Subject: Curved thinning shears for dog groomers

Hello,

Our groomers need curved thinning shears to blend the coat round heads and paws. One close should take more than half of the hair it catches and leave no hard line. They turn the tool over to use the curve either way, and the grip must suit both.

We would sell about 3,000 a year, as a premium tool. It should be no longer than 215 mm overall and weigh no more than 75 g, with at least 75 mm of cutting length. The tips should lie at least 12 mm out of the plane in which the shears turn.

Cutting takes about 20 N at the fingers. On a jam someone may squeeze with 100 N; the shears may then need resetting, but must not break. The little finger needs a place to rest, and may push there with 30 N. At a normal setting the shears should close on air with less than 4 N. Groomers want to set the blade tension by hand, without a tool, and have it stay put.

Dogs are nervous, so the stroke must end quietly. The tool meets damp hair, shampoo and disinfectant wipes every day, and should go three months between sharpenings. Buyers like show: we want a bright magenta metal finish and some sparkle.

We work as most hand tool makers do, with moulding, forging, sheet metal work, welding, casting, machining, heat treatment, grinding and plating in house or nearby, and the usual catalogue suppliers.

Regards

## Design

**What the hand and the coat ask**

Three loads size the shears: 20 N at the rings for every cut, 100 N on a jam, and 30 N on the little finger's rest. With the ring centres 68.5 mm from the pivot, a jam puts 6.9 N m on each half. If something hard lies in the first slot, 9.8 mm ahead of the pivot, the edge sees about 700 N and the pivot about 800 N.

The blades must also stay pressed together where the edges cross, over the whole stroke, yet close on air with less than 4 N.

**Taking most of the hair without a line**

One blade has a plain edge and the other is a comb. Hair on a tooth end is cut; hair in a slot is spared. Ordinary parallel slots, half of a 2.5 mm pitch wide, would take only 50 %, which misses the target. Parallel slots 0.6 mm wide would take more, but leave the spared hair no room.

So each slot has a 0.6 mm mouth, a belly about 1.6 mm wide and a round bottom. The tooth ends are then 1.9 mm broad and take 1.9 / 2.5 = 76 % of the width. Thirty-five teeth at this pitch give 85 mm of cut.

When shut, the plain edge passes the tooth ends by 1.9 mm at the tip and by more toward the pivot. It stops short of the slot bottoms, so the spared hair is not cut.

**A curve that still turns flat**

Both blades are flat to 20 mm ahead of the pivot, then follow a 210 mm radius. Over 77 mm of arc the drop is 77² / (2 × 210) = 14 mm. A 250 mm radius would fall just short of the 12 mm asked for.

The inner faces fall away by 1 degree behind a 0.5 mm land, so the blades touch at the crossing edges and at a ride behind the pivot. The comb gets 2 degrees of extra curve when free, which keeps the crossing point pressed.

**Hard blades, tough handles**

The rings are 5.6 mm thick for the fingers, but the blades need only 2.8 mm. A half cut in one piece from plate would lose half its thickness along the whole blade. I therefore cut the blades from 3 mm plate, cast the handles, and butt weld them 23 mm behind the pivot.

Blades and handles are 420 stainless. The blade is hardened to 55 HRC to just past the ride, which ends at 17 mm. From there the tang is ground back by 0.15 mm, so only hard steel rubs. The handle stays at 30 HRC, so that the shank can be bent to set how the tips close.

The neck of the shank is the handle's weak section: about 3.4 by 3.4 mm with rounded edges, a modulus near 5.5 mm³. A jam gives 100 N × 41 mm / 5.5 mm³ ≈ 750 MPa, about where this steel yields, so the shank bends before it breaks. Cutting gives 150 MPa.

The comb's spine is loaded harder still. A jam at the last slot gives 72 N × 85 mm / 7 mm³ ≈ 870 MPa at the first, in hard steel and before the notch effect of the slot's bottom.

**Tension by finger**

A plain pivot screw is the simple answer, but between rigid blades a few hundredths of a millimetre separate loose from locked. Two disc springs in series make that travel useful. They stand less than 1 mm high in a recess of the comb blade, and press with an estimated 52 N as set.

The dial runs on an M3 × 0.35 thread with twelve clicks a turn, so one click moves it 0.029 mm and changes the load by about 9 N. A flat click plate, keyed on the screw's square, carries six pips that drop into notches under the dial. The same square keys the comb blade, so cutting never turns the screw against the dial. The springs try to turn the dial back with only 52 N × 0.35 mm / 2π ≈ 3 N mm, less than the thread's own friction.

The plain blade turns on a 4.16 mm journal, with a nylon washer under the screw's head.

**Fingers, either way up**

The rings are centred on the pivot plane and each has a little finger rest, so the grip is the same when the shears are turned over. Soft inserts snap into the rings. A clear elastomer bumper on a metal seat meets the other ring and ends the stroke.

**Making 3,000 a year**

- The blades are laser cut, rolled to one radius, milled, hardened, ground, coated and honed. This needs one plate thickness, and slots that a laser can cut.
- The handles are investment cast, with rounded edges and a plain butt face.
- The screw, dial, rests and bumper seat are turned from bar.
- The click plate is stamped from spring strip, pips first, so that they don't distort the square hole.
- Inserts and bumper are injection moulded.
- Disc springs, nylon washer, O-rings and flat-backed glass stones are bought in stock sizes.

The halves and rests get a thin magenta plated film. Edges, lands and rides are honed bare afterwards.

**Order of assembly**

1. Weld each handle to its blade in a jig; toughen the half, harden the blade, then grind, coat and hone.
2. Glue the stones into the dial.
3. Pass the screw, with its washer, up through the plain half. Oil the ride and drop the comb half onto the square.
4. Add the springs, the click plate and the dial; turn to the first click and five more.
5. Glue in the bumper seat and bumper, and bend the shanks until the tips close correctly.
6. Screw in the rests with their O-rings, snap in the inserts, and test on hair.

**Check against the brief**

- Length: met, about 192 mm closed with the rests.
- Mass: estimated at 62 g against 75 g; to be weighed.
- Cutting length: met, 85 mm.
- Tips out of plane: met, 14 mm.
- More than half the hair: met by width, 76 %. The lack of a line is to be tested.
- Use either way up: met.
- 100 N jam: the shank reaches yield, so it may need resetting, as allowed. That the comb's spine won't break isn't shown: the peak stress at its slot bottoms must be worked out before release, and the spine made deeper if the steel can't bear it. Both are to be tested, and so are the hard, slender teeth.
- 30 N on the rest: to be tested. The waist sees about 190 MPa, but the 2 mm groove under the collar sees up to 30 N × 15.6 mm / 0.785 mm³ ≈ 600 MPa if the collar isn't tight. The rests therefore need bar toughened to 30 HRC, like the handles, and firm tightening.
- Closing on air: friction of 0.15 on the washer, ride and edges gives (52 × 3.3 + 48 × 6 + 4 × 90) × 0.15 / 68.5 ≈ 2 N; to be tested. Four clicks tighter, at 84 N, the same sum gives less than 3 N.
- Tension by hand: the dial needs no tool, but a click takes an estimated 16 to 25 N at its rim; to be tested with wet fingers. That it stays put in daily use is also to be tested.
- Quiet stop, damp and disinfectant, three months between sharpenings: to be tested.
- Magenta finish and sparkle: met.
- Premium cost: not costed.

Some weak spots stay open. The finger holes are ovals of 19 × 16 mm, tight for a broad thumb; the buyer must be asked whether they suit the groomers. Near the pivot the deepest point of a slot lies only 1.3 mm beyond the shut edge, so a thick coat has little room there; if hair packs, the plain edge must pass less far. The pivot has no seal and needs oil, and the honed steel must be wiped dry. The walls between the stones' pockets are only 0.2 to 0.25 mm, and the lip outside the small ones is 0.1 mm at the dial's top edge; if trial dials break there, the dial must grow.

design.py (build123d, millimetres) builds the pieces and their assembly, and ends with product, the parts list, where each made piece names the folder of its shop programs. Its other words: bodies: what moves as one, the first standing still; joins: how the copies of a body hold; joints: a tree, each at 0 in the pose drawn; holds_by: the pair that keeps a setting, or hand, or load; lifted: off the floor for this move; flexible: thin and springy; stops: copies that meet at the end of a range; followers: pushed along until they touch; springs: their two ends; order: each copy with the way it comes from, and how far; show: about six seconds of the product at work; comes_out: pulls right out; yearly: how many are made in a year; spec: the ratings, loads, sizes and flows of such a product.

FILE: design.py
"""Curved 35-tooth grooming blender. The halves are drawn shut: pivot on Z, blades toward -X, the ride at z = 0."""
from functools import cache
from math import cos, degrees, hypot, radians, sin, tan

from build123d import *


# Both blades. A station is a distance from the pivot along the inner face.
PLATE, FACE_STOCK, EDGE_STOCK = 3, 0.2, 0.2
BLADE_T = PLATE - FACE_STOCK
FLAT, CURVE_R, BLANK_END = 20, 210, 99
LAND, RELIEF, RIDE = 0.5, 1, 8
RIDE_END, TANG_RELIEF = 17, 0.15  # behind the ride the tang is ground back, so that only hard steel bears
SET = 2  # degrees of extra curve in the free comb, which keep the crossing edges pressed; it is drawn without
BACK = [(-15.5, 5), (0, 6.3), (30, 7), (65, 6.3), (BLANK_END, 4.5)]  # station, distance from the centre line
TANG_W, HEEL_R, EDGE_R, PLUNGE_R = 6.8, 2, 1.5, 2
RECESS_D, COMB_WEB, PLAIN_WEB = 9.6, 1.2, 2  # recesses for the springs and the washer

# Comb blade
COMB_TIP, COMB_NOSE_Y, COMB_NOSE_R = 97.5, -1, 5
TOOTH_LINE = (TANG_W, 1.8)  # at the pivot, at the blank's end
TEETH, FIRST_SLOT, LAST_SLOT = 35, 9.8, 95
ROOT_LINE, ROOT_W, BELLY_W, MOUTH_W = (-1.9, -1.1), 1.2, 1.6, 0.6
TOOTH_PLUNGE, TOOTH_LAND, TOOTH_BEVEL, TOOTH_ANGLE = 9, 0.5, 16, 60
SQUARE = 3.2  # keys the screw

# Plain blade
PLAIN_TIP, PLAIN_NOSE_R = COMB_TIP - 0.5, 7  # the point passes the whole of the last tooth
EDGE_LINE = (-1.1, 0.3)
SHOULDER, SHOULDER_R = 8.5, 2
EDGE_PLUNGE, EDGE_LAND, EDGE_BEVEL, EDGE_ANGLE = 12, 0.3, 30, 50
BORE_D = 4.2  # runs on the screw's journal

# Handles
WELD_X = 23  # the butt weld
HEEL = (-BACK[0][0], -BACK[0][1])
NECK_OUT, NECK_IN, NECK_OUT_R, NECK_IN_R = (26, 6.4), (26.5, 3.3), 20, 8
SHANK_OUT, SHANK_IN, FLARE_OUT_R, FLARE_IN_R = (60, 14), (60, 10.4), 9, 12
SCOOP_L = 7
RING_AT, RING_ANGLE, OVAL_ANGLE = 68.5, 12, 32
OVAL_A, OVAL_B, RING_WALL, RING_EDGE_R = 10.5, 9, 2.3, 0.5
STUD_D, STUD_PITCH, STUD_L = 2.5, 0.35, 2.9
SEAT_D, SEAT_AT = 4.4, 13.2

# Ring inserts
INSERT_WALL, LIP_W, LIP_T, LIP_R = 1, 1.1, 0.7, 0.6
INSERT_TIGHT = 0.1  # a side, in the ring's eye

# Finger rests and their O-rings
REST_L, REST_ROOT_D, REST_WAIST_D, REST_WAIST_AT, REST_END_D = 16.4, 3.4, 2.5, 5.9, 5
REST_DOME, REST_RIM_R = 0.8, 0.6
O_RING_BORE, CORD = 3, 1
COLLAR_L, FLANGE_D, FLANGE_T = 0.75, 4, 0.4  # the collar in the O-ring tightens on the ring's seat, and the flange squeezes the O-ring
UNDERCUT_W, UNDERCUT_DEPTH = 1, 0.25  # the grooves in which the fine threads of rests and pivot screw end

# Bumper and its seat
CUP_L, CUP_ROOT_D, BUMPER_D = 3.35, 3.2, 4.2
SPOT_D, SPOT_DEPTH = 3.4, 0.35  # the ring is spot faced for the seat's shoulder
PIN_L, STEM_D, STEM_L, CUP_DEPTH, LEAD_IN, GLUE = 1.8, 2, 1.8, 2.2, 0.25, 0.1

# Tension springs: two discs DIN 2093 B 8, rim to rim in the comb's recess. They press with 52 N as set, 9 N a click
SPRING_D, SPRING_BORE, SPRING_T, SPRING_FREE, SPRING_FITTED = 8, 4.2, 0.3, 0.55, 0.48
GUIDE_D = SPRING_BORE - 0.2  # the square's corners guide them, with the play of DIN 2093

# Click plate: a flat disc, keyed on the square. The springs press its pips into the dial's notches
CLICK_D, CLICK_T, CLICK_SQUARE, CLICK_CORNER_R = 9.2, 0.4, SQUARE + 0.05, 0.3
CLICK_Z = COMB_WEB + 2 * SPRING_FITTED
PIPS, PIP_AT, PIP_D, PIP_H = 6, 2.8, 0.5, 0.2
NOTCHES, NOTCH_R, NOTCH_DEPTH, NOTCH_FROM = 12, 2.5, 0.06, 2.5

# Pivot screw and nylon washer
WASHER_BORE, WASHER_D, WASHER_T = 4.3, 9, 0.8
HEAD_D, HEAD_T, HEAD_CHAMFER, DRIVE_W, DRIVE_DEPTH = 8.8, 1.6, 0.3, 1, 0.7
PIVOT_PLAY = 0.04
JOURNAL_D, FLATS = BORE_D - PIVOT_PLAY, SQUARE - PIVOT_PLAY
HEAD_Z, JOURNAL_Z, SQUARE_Z, SCREW_Z = -PLAIN_WEB - WASHER_T, -0.2, COMB_WEB + 1.4, 5.1
THREAD_D, THREAD_PITCH, THREAD_Z = 3, 0.35, SQUARE_Z + UNDERCUT_W

# Tension dial and stones
DIAL_D, RIM_Z, DIAL_Z, DIAL_CHAMFER = 10, 3.7, 5.7, 0.25
KNURLS, KNURL_DEPTH, KNURL_RUN_OUT = 36, 0.2, 0.5
HUB_D, HUB_Z, HUB_BORE_D, HUB_BORE_DEPTH = 8.9, CLICK_Z + CLICK_T + 0.15, 4.4, 0.5  # the pips lie in the notches; the bore clears the screw's square
STONE_D, STONE_H = 4.7, 1.6
GEMS, GEM_D, GEM_H, GEM_CIRCLE = 10, 1.8, 0.6, 3.65
STONE_SINK, STONE_SEAT_D, GEM_SEAT_D = 0.2, 4.9, 2  # the seats take the largest stones of their sizes

OPEN, WIDEST, PITCH, LIFT = 9.4, 151, 4.2, 9.1

RING = Rot(0, 0, RING_ANGLE) * Pos(RING_AT, 0) * Rot(0, 0, OVAL_ANGLE - RING_ANGLE)
REST_SEAT = Rot(0, 0, RING_ANGLE) * Pos(RING_AT + SEAT_AT, 0) * Rot(0, 90, 0)
RING_A, RING_B = OVAL_A + RING_WALL, OVAL_B + RING_WALL
RING_CROWN = hypot(RING_A * sin(radians(OVAL_ANGLE)), RING_B * cos(radians(OVAL_ANGLE)))
BUMPER_SEAT = Pos(RING.position) * Rot(90, 0, 0) * Pos(0, 0, RING_CROWN - SPOT_DEPTH)
BUMPER_H = 2 * BUMPER_SEAT.position.Y - SPOT_DEPTH - CUP_L  # fills the gap between the shut rings
WELD_OUT, WELD_IN = [(WELD_X, a[1] + (b[1] - a[1]) * (WELD_X - a[0]) / (b[0] - a[0])) for a, b in (((0, TANG_W), NECK_OUT), (HEEL, NECK_IN))]
SLOTS = [FIRST_SLOT + (LAST_SLOT - FIRST_SLOT) * k / (TEETH - 1) for k in range(TEETH)]
ON_FLOOR = (Align.CENTER, Align.CENTER, Align.MIN)


def station(s):
    """The frame on the inner face at a station."""
    return Pos(-min(s, FLAT), 0, -CURVE_R) * Rot(0, -degrees(max(s - FLAT, 0) / CURVE_R), 0) * Pos(0, 0, CURVE_R)


def on_blade(s, y=0, h=0):
    return (station(s) * Pos(0, y, h)).position


def edge_y(line, s):
    """An edge runs straight along the flat and falls away toward the tip."""
    return line[0] + (line[1] - line[0]) * (max(s - FLAT, 0) / (BLANK_END - FLAT)) ** 2


def corner(sketch, point):
    return sketch.vertices().sort_by_distance(point)[0]


def blade_plan(side, line, x_at=lambda s: on_blade(s).X):
    """Back, heel and tang of the blade above (side 1) or below (side -1) the ride, and its edge."""
    root, end = (y + side * EDGE_STOCK for y in line)
    with BuildSketch() as plan:
        with BuildLine():
            back = Spline([(x_at(s), -side * y) for s, y in BACK])
            Polyline([(x, side * y) for x, y in (HEEL, WELD_IN, WELD_OUT, (0, TANG_W))])
            shoulder = [(-SHOULDER, -TANG_W), (-SHOULDER, root)] if side < 0 else []
            Polyline((0, side * TANG_W), *shoulder, (-FLAT, root))
            edge = TangentArc((-FLAT, root), ((back @ 1).X, end), tangent=(-1, 0))
            Line(edge @ 1, back @ 1)
        make_face()
        fillet(corner(plan, (HEEL[0], side * HEEL[1])), HEEL_R)
        for point in shoulder:
            fillet(corner(plan, point), SHOULDER_R)
    return plan.sketch


def curved_plate(side):
    """The plate, flat round the pivot and rolled to one radius beyond."""
    with BuildPart() as plate:
        with BuildSketch(Plane.XZ):
            with BuildLine():
                heights = (0, side * BLADE_T)
                ends = [(p.X, p.Z) for p in (on_blade(BLANK_END + 5, h=h) for h in heights)]
                for end, h in zip(ends, heights):
                    Line((WELD_X + 1, h), (-FLAT, h))
                    TangentArc((-FLAT, h), end, tangent=(-1, 0))
                Line(*ends)
                Line(*[(WELD_X + 1, h) for h in heights])
            make_face()
        extrude(amount=2 * TANG_W, both=True)
    return plate.part


def nose(y, r):
    """What lies beyond a blade's round end, whose tip is at x = 0."""
    with BuildSketch() as waste:
        Rectangle(2 * r, 4 * TANG_W)
        with Locations((r, y)):
            Circle(r, mode=Mode.SUBTRACT)
            Rectangle(r, 5 * TANG_W, mode=Mode.SUBTRACT)
    return waste.sketch


def tooth_bevel_trace():
    """The plane square to the comb's long bevel, and the bevel's trace in it from the plunge to the tip."""
    plane = Plane(Pos(0, TOOTH_LINE[0], TOOTH_LAND) * Rot(90 - TOOTH_BEVEL, 0, 0))
    end = plane.to_local_coords(on_blade(BLANK_END, TOOTH_LINE[1], TOOTH_LAND))
    return plane, [(-TOOTH_PLUNGE, 0), (-FLAT, 0), (end.X, end.Y)]


def tooth_bevel():
    """What is taken off the comb's outer face to thin the teeth toward their ends."""
    plane, trace = tooth_bevel_trace()
    with BuildPart() as waste:
        with BuildSketch(plane):
            with BuildLine():
                plunge = JernArc(trace[0], (1, 0), PLUNGE_R, 90)
                Line(trace[:2])
                TangentArc(trace[1:], tangent=(-1, 0))
                Polyline(plunge @ 1, ((plunge @ 1).X, PLATE), (trace[2][0], PLATE), trace[2])
            make_face()
        extrude(amount=3 * TANG_W, both=True)
    return waste.part


def ground_bevel(side, line, start, land, angle):
    """What the wheel takes off along an edge: a slope that rises from the land toward the outer face."""
    rise = tan(radians(angle))
    run = 2 * PLATE / rise
    with BuildPart() as waste:
        for s in (start, *range(FLAT - 4, BLANK_END, 4), BLANK_END):
            with BuildSketch(Plane(station(s) * Pos(0, edge_y(line, s), side * land) * Plane.YZ.location)):
                Polygon((side, -side * rise), (side, side * run * rise), (-side * run, side * run * rise), align=None)
        loft()
    return waste.part


def land_line(side, line):
    """Where the relief begins, as (station, y): slantwise across the tang in front of the ride, then along the edge."""
    return [(-RIDE, -side * TANG_W), *[(s, edge_y(line, s) - side * LAND) for s in (*range(0, BLANK_END, 4), BLANK_END)]]


def relief(side, line):
    """What is ground off the inner face, so that the blades touch only where their edges cross and at the ride."""
    rise, run = tan(radians(RELIEF)), 2.5 * TANG_W
    with BuildPart() as waste:
        for stretch in (land_line(side, line)[:2], land_line(side, line)[1:]):
            for s, y in stretch:
                with BuildSketch(Plane(station(s) * Pos(0, y) * Plane.YZ.location)):
                    Polygon((side, -side * rise), (-side * run, side * run * rise), (-side * run, -side), align=None)
            loft()
    return waste.part


def slot(s):
    """A slot with a round root, a belly for the spared hair and a narrow mouth."""
    root, mouth = edge_y(ROOT_LINE, s), edge_y(TOOTH_LINE, s)
    with BuildSketch() as shape:
        with BuildLine():
            flank = ThreePointArc((ROOT_W / 2, root), (BELLY_W / 2, (2 * root + mouth) / 3), (MOUTH_W / 2, mouth))
            Polyline(flank @ 1, (MOUTH_W / 2, mouth + 1), (0, mouth + 1))
            mirror(about=Plane.YZ)
            TangentArc(flank @ 0, (-ROOT_W / 2, root), tangent=-(flank % 0))
        make_face()
    return shape.sketch


def blade_blank(side, line, web):
    """A curved blade, rounded on its outer side and relieved on its inner, with a recess at the pivot."""
    with BuildPart() as blank:
        add(curved_plate(side))
        extrude(blade_plan(side, line), CURVE_R, both=True, mode=Mode.INTERSECT)
        outer = Shell([face for face in blank.faces() if side * face.normal_at().Z > 0.9])
        rim = outer.edges().filter_by(lambda edge: abs(edge.tangent_at().X) > 0.5 or edge.length < TANG_W / 2)
        fillet(rim, EDGE_R)
        add(relief(side, line), mode=Mode.SUBTRACT)
        with Locations((WELD_X, 0)):
            Box(2 * (WELD_X - RIDE_END), 4 * TANG_W, 2 * TANG_RELIEF, mode=Mode.SUBTRACT)
        with Locations((0, 0, side * BLADE_T)):
            Cylinder(RECESS_D / 2, 2 * (BLADE_T - web), mode=Mode.SUBTRACT)
    return blank.part


def make_comb_blade():
    with BuildPart() as blade:
        add(blade_blank(1, TOOTH_LINE, COMB_WEB))
        extrude(station(COMB_TIP) * nose(COMB_NOSE_Y, COMB_NOSE_R), 2 * PLATE, both=True, mode=Mode.SUBTRACT)
        add(tooth_bevel(), mode=Mode.SUBTRACT)
        add(ground_bevel(1, TOOTH_LINE, FIRST_SLOT, 0, TOOTH_ANGLE), mode=Mode.SUBTRACT)
        extrude([(station(s) * slot(s)).face() for s in SLOTS], 2 * PLATE, both=True, mode=Mode.SUBTRACT)
        Box(SQUARE, SQUARE, 2 * PLATE, mode=Mode.SUBTRACT)
    return blade.part


def make_plain_blade():
    with BuildPart() as blade:
        add(blade_blank(-1, EDGE_LINE, PLAIN_WEB))
        extrude(station(PLAIN_TIP) * nose(EDGE_LINE[1], PLAIN_NOSE_R), 2 * PLATE, both=True, mode=Mode.SUBTRACT)
        add(ground_bevel(-1, EDGE_LINE, EDGE_PLUNGE, EDGE_LAND, EDGE_BEVEL), mode=Mode.SUBTRACT)
        add(ground_bevel(-1, EDGE_LINE, EDGE_PLUNGE, 0, EDGE_ANGLE), mode=Mode.SUBTRACT)
        Cylinder(BORE_D / 2, 2 * PLATE, mode=Mode.SUBTRACT)
    return blade.part


@cache
def handle_casting():
    with BuildPart() as handle:
        with BuildSketch() as plan:
            Polygon(WELD_OUT, WELD_IN, NECK_IN, SHANK_IN, SHANK_OUT, NECK_OUT, align=None)
            with Locations(RING):
                Ellipse(RING_A, RING_B)
            for point, r in ((NECK_OUT, NECK_OUT_R), (NECK_IN, NECK_IN_R), (SHANK_IN, FLARE_IN_R), (SHANK_OUT, FLARE_OUT_R)):
                fillet(corner(plan, point), r)
        extrude(amount=BLADE_T, both=True)
        fillet(handle.edges().filter_by(Plane.XY).filter_by(lambda e: e.center().X > WELD_X + 0.1), EDGE_R)
        with BuildSketch(Plane(REST_SEAT)):  # flat seat for the rest's collar and O-ring
            Circle(SEAT_D / 2)
        extrude(amount=-RING_WALL)
        with BuildSketch(Plane(RING)):
            Ellipse(OVAL_A, OVAL_B)
        extrude(amount=PLATE, both=True, mode=Mode.SUBTRACT)
        fillet([edge for face in handle.faces().filter_by(Plane.XY) for eye in face.inner_wires() for edge in eye.edges()], RING_EDGE_R)
        scoop_r = (SCOOP_L**2 + BLADE_T**2) / (2 * BLADE_T)
        with Locations((WELD_X, 0, -scoop_r)):  # the scoop that clears the other blade's tang
            Cylinder(scoop_r, 4 * TANG_W, rotation=(90, 0, 0), mode=Mode.SUBTRACT)
    return handle.part


def make_comb_handle():
    with BuildPart() as handle:
        add(handle_casting())
        with Locations(REST_SEAT):
            Cylinder(STUD_D / 2, 4 * RING_WALL, mode=Mode.SUBTRACT)
    return handle.part


def make_plain_handle():
    with BuildPart() as handle:
        add(make_comb_handle())
        with Locations(BUMPER_SEAT):
            Cylinder(STUD_D / 2, 4 * RING_WALL, mode=Mode.SUBTRACT)
            Cylinder(SPOT_D / 2, RING_WALL, align=ON_FLOOR, mode=Mode.SUBTRACT)
    return handle.part


def make_ring_insert():
    with BuildPart() as insert:
        with BuildSketch():
            Ellipse(OVAL_A + LIP_W, OVAL_B + LIP_W)
            Ellipse(OVAL_A - INSERT_WALL, OVAL_B - INSERT_WALL, mode=Mode.SUBTRACT)
        extrude(amount=BLADE_T + LIP_T, both=True)
        rims = insert.edges().filter_by(GeomType.ELLIPSE).sort_by(SortBy.LENGTH)
        fillet(rims[:2], INSERT_WALL)
        fillet(rims[2:], LIP_R)
        with BuildSketch():  # the groove between the lips
            Ellipse(RING_A, RING_B)
            Ellipse(OVAL_A + INSERT_TIGHT, OVAL_B + INSERT_TIGHT, mode=Mode.SUBTRACT)
        extrude(amount=BLADE_T, both=True, mode=Mode.SUBTRACT)
    return insert.part


def make_finger_rest():
    """The collar's face is at z = 0."""
    stud, relief, collar, flange = STUD_D / 2, STUD_D / 2 - UNDERCUT_DEPTH, O_RING_BORE / 2, FLANGE_D / 2
    root, rim = (REST_ROOT_D / 2, COLLAR_L + FLANGE_T), (REST_END_D / 2, REST_L - REST_DOME)
    with BuildPart() as rest:
        with BuildSketch(Plane.XZ) as half:
            with BuildLine():
                Polyline((0, REST_L), (0, -STUD_L), (stud, -STUD_L), (stud, -UNDERCUT_W), (relief, -UNDERCUT_W), (relief, 0), (collar, 0))
                Polyline((collar, 0), (collar, COLLAR_L), (flange, COLLAR_L), root)
                ThreePointArc(root, (REST_WAIST_D / 2, REST_WAIST_AT), rim)
                TangentArc((0, REST_L), rim, tangent=(1, 0))
            make_face()
            fillet(corner(half, rim), REST_RIM_R)
        revolve(axis=Axis.Z)
    return rest.part


def make_o_ring():
    with BuildPart() as ring:
        Torus((O_RING_BORE + CORD) / 2, CORD / 2)
    return ring.part


def make_bumper_seat():
    with BuildPart() as seat:
        Cone(CUP_ROOT_D / 2, BUMPER_D / 2, CUP_L, align=ON_FLOOR)
        with Locations((0, 0, -PIN_L)):
            Cylinder((STUD_D - GLUE) / 2, PIN_L, align=ON_FLOOR)
        chamfer(seat.edges().sort_by(Axis.Z)[0], LEAD_IN)
        with Locations((0, 0, CUP_L)):
            Hole(STEM_D / 2, CUP_DEPTH)
    return seat.part


def make_bumper():
    with BuildPart() as bumper:
        Cylinder(BUMPER_D / 2, BUMPER_H, align=ON_FLOOR)
        fillet(bumper.edges().sort_by(Axis.Z)[-1], 0.8 * BUMPER_H)
        with Locations((0, 0, -STEM_L)):
            Cylinder((STEM_D - GLUE) / 2, STEM_L, align=ON_FLOOR)
        chamfer(bumper.edges().sort_by(Axis.Z)[0], LEAD_IN)
    return bumper.part


def make_pivot_screw():
    with BuildPart() as screw:
        with BuildSketch(Plane.XY.offset(HEAD_Z)):
            Circle(HEAD_D / 2)
        extrude(amount=-HEAD_T)
        chamfer(screw.edges().sort_by(Axis.Z)[0], HEAD_CHAMFER)
        with Locations((0, 0, HEAD_Z - HEAD_T)):
            Box(2 * HEAD_D, DRIVE_W, 2 * DRIVE_DEPTH, mode=Mode.SUBTRACT)
        with Locations((0, 0, HEAD_Z)):
            Cylinder(JOURNAL_D / 2, JOURNAL_Z - HEAD_Z, align=ON_FLOOR)
            Cylinder(THREAD_D / 2 - UNDERCUT_DEPTH, SCREW_Z - HEAD_Z, align=ON_FLOOR)
        with BuildSketch(Plane.XY.offset(THREAD_Z)):
            Circle(THREAD_D / 2)
        extrude(amount=SCREW_Z - THREAD_Z)
        with BuildSketch(Plane.XY.offset(JOURNAL_Z)):
            Rectangle(FLATS, FLATS)
            Circle(GUIDE_D / 2, mode=Mode.INTERSECT)
        extrude(amount=SQUARE_Z - JOURNAL_Z)
    return screw.part


def make_pivot_washer():
    with BuildPart() as washer:
        Cylinder(WASHER_D / 2, WASHER_T, align=ON_FLOOR)
        Hole(WASHER_BORE / 2)
    return washer.part


def make_disc_spring():
    """As fitted, standing on the edge of its bore."""
    with BuildPart() as spring:
        with BuildSketch(Plane.XZ):
            Polygon((SPRING_BORE / 2, 0), (SPRING_D / 2, SPRING_FITTED - SPRING_T), (SPRING_D / 2, SPRING_FITTED), (SPRING_BORE / 2, SPRING_T), align=None)
        revolve(axis=Axis.Z)
    return spring.part


def make_click_plate():
    with BuildPart() as plate:
        with BuildSketch():
            Circle(CLICK_D / 2)
            RectangleRounded(CLICK_SQUARE, CLICK_SQUARE, CLICK_CORNER_R, mode=Mode.SUBTRACT)
        extrude(amount=CLICK_T)
        for z, mode in ((CLICK_T, Mode.ADD), (0, Mode.SUBTRACT)):
            with Locations((0, 0, z)), PolarLocations(PIP_AT, PIPS):
                Cone(PIP_D / 2 + PIP_H, PIP_D / 2, PIP_H, align=ON_FLOOR, mode=mode)
    return plate.part


def knurl_groove(hand):
    """One V groove across the dial's rim, right-handed for 1."""
    root, width, start, rise = DIAL_D / 2 - KNURL_DEPTH, 1.5 * KNURL_DEPTH, RIM_Z - KNURL_RUN_OUT, DIAL_Z - RIM_Z + 2 * KNURL_RUN_OUT
    with BuildSketch(Plane.XY.offset(start)) as vee:
        Polygon((root, 0), (root + width, -width), (root + width, width), align=None)
    return Solid.extrude_linear_with_rotation(vee.sketch.face(), (0, 0, start), (0, 0, rise), hand * degrees(2 * rise / DIAL_D))


def make_tension_dial():
    with BuildPart() as dial:
        with Locations((0, 0, RIM_Z)):
            Cylinder(DIAL_D / 2, DIAL_Z - RIM_Z, align=ON_FLOOR)
        chamfer(dial.edges().filter_by(GeomType.CIRCLE), DIAL_CHAMFER)
        for hand in (1, -1):
            with PolarLocations(0, KNURLS):
                add(knurl_groove(hand), mode=Mode.SUBTRACT)
        with Locations((0, 0, HUB_Z)):
            Cylinder(HUB_D / 2, RIM_Z - HUB_Z, align=ON_FLOOR)
            Cylinder(HUB_BORE_D / 2, HUB_BORE_DEPTH, align=ON_FLOOR, mode=Mode.SUBTRACT)
        with Locations((0, 0, DIAL_Z)):
            CounterBoreHole(THREAD_D / 2, STONE_SEAT_D / 2, STONE_SINK)
            with PolarLocations(GEM_CIRCLE, GEMS):
                Hole(GEM_SEAT_D / 2, STONE_SINK)
        with Locations((0, 0, HUB_Z + NOTCH_DEPTH - NOTCH_R)):
            with PolarLocations(NOTCH_FROM, NOTCHES):
                Cylinder(NOTCH_R, HUB_D / 2, rotation=(0, 90, 0), align=ON_FLOOR, mode=Mode.SUBTRACT)
                Sphere(NOTCH_R, rotation=(0, 90, 0), mode=Mode.SUBTRACT)
    return dial.part


def stone(d, height):
    """A flat-backed stone: a girdle, two tiers of facets and an eight-sided table."""
    tiers = ((0.5, 0, 0), (0.5, 0.15, 0), (0.42, 0.65, 22.5), (0.24, 1, 0))  # radius / d, z / height, turn
    with BuildPart() as cut:
        ConvexPolyhedron([place.position + (0, 0, z * height) for r, z, turn in tiers for place in PolarLocations(r * d, 8, turn)], align=None)
    return cut.part


def make_centre_stone():
    return stone(STONE_D, STONE_H)


def make_rim_stone():
    return stone(GEM_D, GEM_H)


POSE = Pos(0, 0, LIFT) * Rot(0, PITCH, 0)
UPPER, LOWER = POSE * Rot(0, 0, OPEN / 2), POSE * Rot(0, 0, -OPEN / 2)
HANDLES = (UPPER, LOWER * Rot(180, 0, 0))
BUMPER = HANDLES[1] * BUMPER_SEAT

if __name__ == "__main__":
    insert, rest, o_ring, gem, spring = make_ring_insert(), make_finger_rest(), make_o_ring(), make_rim_stone(), make_disc_spring()
    assembly = Compound(children=[
        LOWER * make_plain_blade(),  # Plain blade-1
        UPPER * make_comb_blade(),  # Comb blade-1
        HANDLES[0] * make_comb_handle(),  # Comb handle-1
        HANDLES[1] * make_plain_handle(),  # Plain handle-1
        UPPER * make_pivot_screw(),  # Pivot screw-1
        LOWER * Pos(0, 0, HEAD_Z) * make_pivot_washer(),  # Pivot washer-1
        UPPER * Pos(0, 0, COMB_WEB) * spring,  # Disc spring-1
        UPPER * Pos(0, 0, CLICK_Z) * Rot(180, 0, 0) * spring,  # Disc spring-2
        UPPER * Pos(0, 0, CLICK_Z) * make_click_plate(),  # Click plate-1
        UPPER * make_tension_dial(),  # Tension dial-1
        UPPER * Pos(0, 0, DIAL_Z - STONE_SINK) * make_centre_stone(),  # Centre stone-1
        *[UPPER * Pos(0, 0, DIAL_Z - STONE_SINK) * place * gem for place in PolarLocations(GEM_CIRCLE, GEMS)],  # Rim stone
        *[handle * RING * insert for handle in HANDLES],  # Ring insert
        *[handle * REST_SEAT * rest for handle in HANDLES],  # Finger rest
        *[handle * REST_SEAT * Pos(0, 0, COLLAR_L / 2) * o_ring for handle in HANDLES],  # Rest washer
        BUMPER * make_bumper_seat(),  # Bumper seat-1
        BUMPER * Pos(0, 0, CUP_L) * make_bumper(),  # Bumper-1
    ])


def way(place, axis=(0, 0, 1)):
    return list((place * Pos(axis)).position - place.position)


def thread(male, d, pitch, start, end):
    return {"male": male, "d": d, "pitch": pitch, "from": list(start), "to": list(end)}


FILM = "#c8309a chrome"
PIVOT, UP, DOWN = list(POSE.position), way(POSE), way(POSE, (0, 0, -1))
RING_THREAD = thread(False, STUD_D, STUD_PITCH, REST_SEAT.position, (REST_SEAT * Pos(0, 0, -STUD_L)).position)
RIM_STONES = [f"Rim stone-{k + 1}" for k in range(GEMS)]

product = {
    "name": "Curved 35-tooth grooming blender",
    "yearly": 3000,
    "pieces": {
        "Plain blade": {"folder": "plain_blade", "material": "stainless steel 420", "finish": FILM},
        "Comb blade": {"folder": "comb_blade", "material": "stainless steel 420", "finish": FILM},
        "Comb handle": {"folder": "comb_handle", "material": "stainless steel 420", "finish": FILM, "threads": [RING_THREAD]},
        "Plain handle": {"folder": "plain_handle", "material": "stainless steel 420", "finish": FILM, "threads": [RING_THREAD]},
        "Pivot screw": {"folder": "pivot_screw", "material": "stainless steel 420", "finish": "stainless steel", "threads": [thread(True, THREAD_D, THREAD_PITCH, (0, 0, SCREW_Z), (0, 0, THREAD_Z))]},
        "Pivot washer": {"bought": "NYLON M4"},
        "Disc spring": {"bought": "disc spring DIN 2093 B 8, stainless, 8 x 4.2 x 0.3, free height 0.55", "material": "stainless spring steel 301", "finish": "stainless steel", "grams": 0.09, "flexible": True},
        "Click plate": {"folder": "click_plate", "material": "stainless spring steel 301", "finish": "stainless steel"},
        "Tension dial": {"folder": "tension_dial", "material": "brass C360", "finish": "chrome", "threads": [thread(False, THREAD_D, THREAD_PITCH, (0, 0, HUB_Z + HUB_BORE_DEPTH), (0, 0, DIAL_Z - STONE_SINK))]},
        "Centre stone": {"bought": "flat-back glass rhinestone SS20, pink", "material": "glass", "finish": "#f6b4c8 plastic", "grams": 0.05},
        "Rim stone": {"bought": "flat-back glass rhinestone SS5, clear", "material": "glass", "finish": "clear", "grams": 0.003},
        "Ring insert": {"folder": "ring_insert", "material": "TPE", "finish": "#c0242c plastic"},
        "Finger rest": {"folder": "finger_rest", "material": "stainless steel 420", "finish": FILM, "threads": [thread(True, STUD_D, STUD_PITCH, (0, 0, -STUD_L), (0, 0, -UNDERCUT_W))]},
        "Rest washer": {"bought": "ORING 3x1"},
        "Bumper seat": {"folder": "bumper_seat", "material": "stainless steel 303", "finish": "stainless steel"},
        "Bumper": {"folder": "bumper", "material": "TPU", "finish": "clear"},
    },
    "bodies": {
        "plain half": ["Plain blade-1"],
        "comb half": ["Comb blade-1", "Comb handle-1", "Pivot screw-1", "Disc spring-1", "Disc spring-2", "Ring insert-1", "Finger rest-1", "Rest washer-1"],
        "click plate": ["Click plate-1"],
        "dial": ["Tension dial-1", "Centre stone-1", *RIM_STONES],
    },
    "joins": [
        # Butt welds with matching filler, in a jig that holds the pivot hole and the eye. The shanks stay tough, and are bent to set the closure.
        ["Comb handle-1", "Comb blade-1", "weld"],
        ["Plain handle-1", "Plain blade-1", "weld"],
        ["Ring insert-1", "Comb handle-1", "snap"],
        ["Ring insert-2", "Plain handle-1", "snap"],
        ["Bumper seat-1", "Plain handle-1", "glue"],
        ["Bumper-1", "Bumper seat-1", "glue"],
        *[[stone, "Tension dial-1", "glue"] for stone in ("Centre stone-1", *RIM_STONES)],
    ],
    "joints": [
        # Wide open, a blade meets the other half's shank. The disc springs press the blades together.
        {"name": "cut", "type": "hinge", "on": "plain half", "moves": "comb half", "at": PIVOT, "axis": UP, "range": [-OPEN, WIDEST - OPEN], "lifted": True, "holds_by": ["Comb blade-1", "Plain blade-1"]},
        # Four clicks tighter the springs press with 84 N; five looser they are free.
        {"name": "tension", "type": "screw", "on": "comb half", "moves": "dial", "at": PIVOT, "axis": UP, "pitch": THREAD_PITCH, "range": [-120, 2700], "comes_out": True, "holds_by": ["Click plate-1", "Tension dial-1"]},
        # The click plate follows the dial along the square, from flat springs to free ones.
        {"name": "click", "type": "slide", "on": "comb half", "moves": "click plate", "at": PIVOT, "axis": UP, "range": [2 * (SPRING_T - SPRING_FITTED), 2 * (SPRING_FREE - SPRING_FITTED)]},
    ],
    "followers": [{"joint": "click", "between": ["Click plate-1", "Tension dial-1"], "toward": 1}],
    "stops": [{"joint": "cut", "at": -OPEN, "between": ["Bumper-1", "Comb handle-1"]}],
    "spec": {"loads": [{"joint": "cut", "newtons": 100}]},  # a full squeeze; cutting takes about 20 N
    "springs": [{"copy": f"Disc spring-{k}", "from": ["comb half", list((UPPER * Pos(0, 0, COMB_WEB)).position)], "to": ["click plate", list((UPPER * Pos(0, 0, CLICK_Z)).position)]} for k in (1, 2)],
    "order": [
        {"put": ["Plain blade-1"]},
        {"put": ["Plain handle-1"], "from": way(LOWER, (1, 0, 0)), "travel": 10},
        {"group": "comb", "steps": [{"put": ["Comb blade-1"]}, {"put": ["Comb handle-1"], "from": way(UPPER, (1, 0, 0)), "travel": 10}]},
        {"put": ["Pivot washer-1"], "from": DOWN, "travel": 10},
        {"put": ["Pivot screw-1"], "from": DOWN, "travel": 15},
        {"put": ["@comb"], "from": UP, "travel": 25},
        *[{"put": [copy], "from": UP, "travel": 10} for copy in ("Disc spring-1", "Disc spring-2", "Click plate-1")],
        {"group": "dial", "steps": [{"put": ["Tension dial-1"]}, {"put": ["Centre stone-1", *RIM_STONES], "from": UP, "travel": 5}]},
        {"put": ["@dial"], "from": UP, "travel": 10},
        {"put": ["Bumper seat-1"], "from": way(BUMPER), "travel": 5},
        {"put": ["Bumper-1"], "from": way(BUMPER), "travel": 5},
        *[{"put": [f"{name}-{k + 1}"], "from": way(handle * REST_SEAT), "travel": 10} for k, handle in enumerate(HANDLES) for name in ("Rest washer", "Finger rest")],
        {"put": ["Ring insert-1", "Ring insert-2"], "from": UP, "travel": 10},
    ],
    "show": [
        {"move": {"tension": -90}, "seconds": 0.6},
        {"move": {"tension": 0}, "seconds": 0.4},
        {"move": {"cut": 68}, "seconds": 1.2},
        {"move": {"cut": -OPEN}, "seconds": 1},
        {"move": {"cut": 25}, "seconds": 0.7},
        {"move": {"cut": -OPEN}, "seconds": 0.7},
        {"move": {"cut": 25}, "seconds": 0.7},
        {"move": {"cut": -OPEN}, "seconds": 0.7},
    ],
}
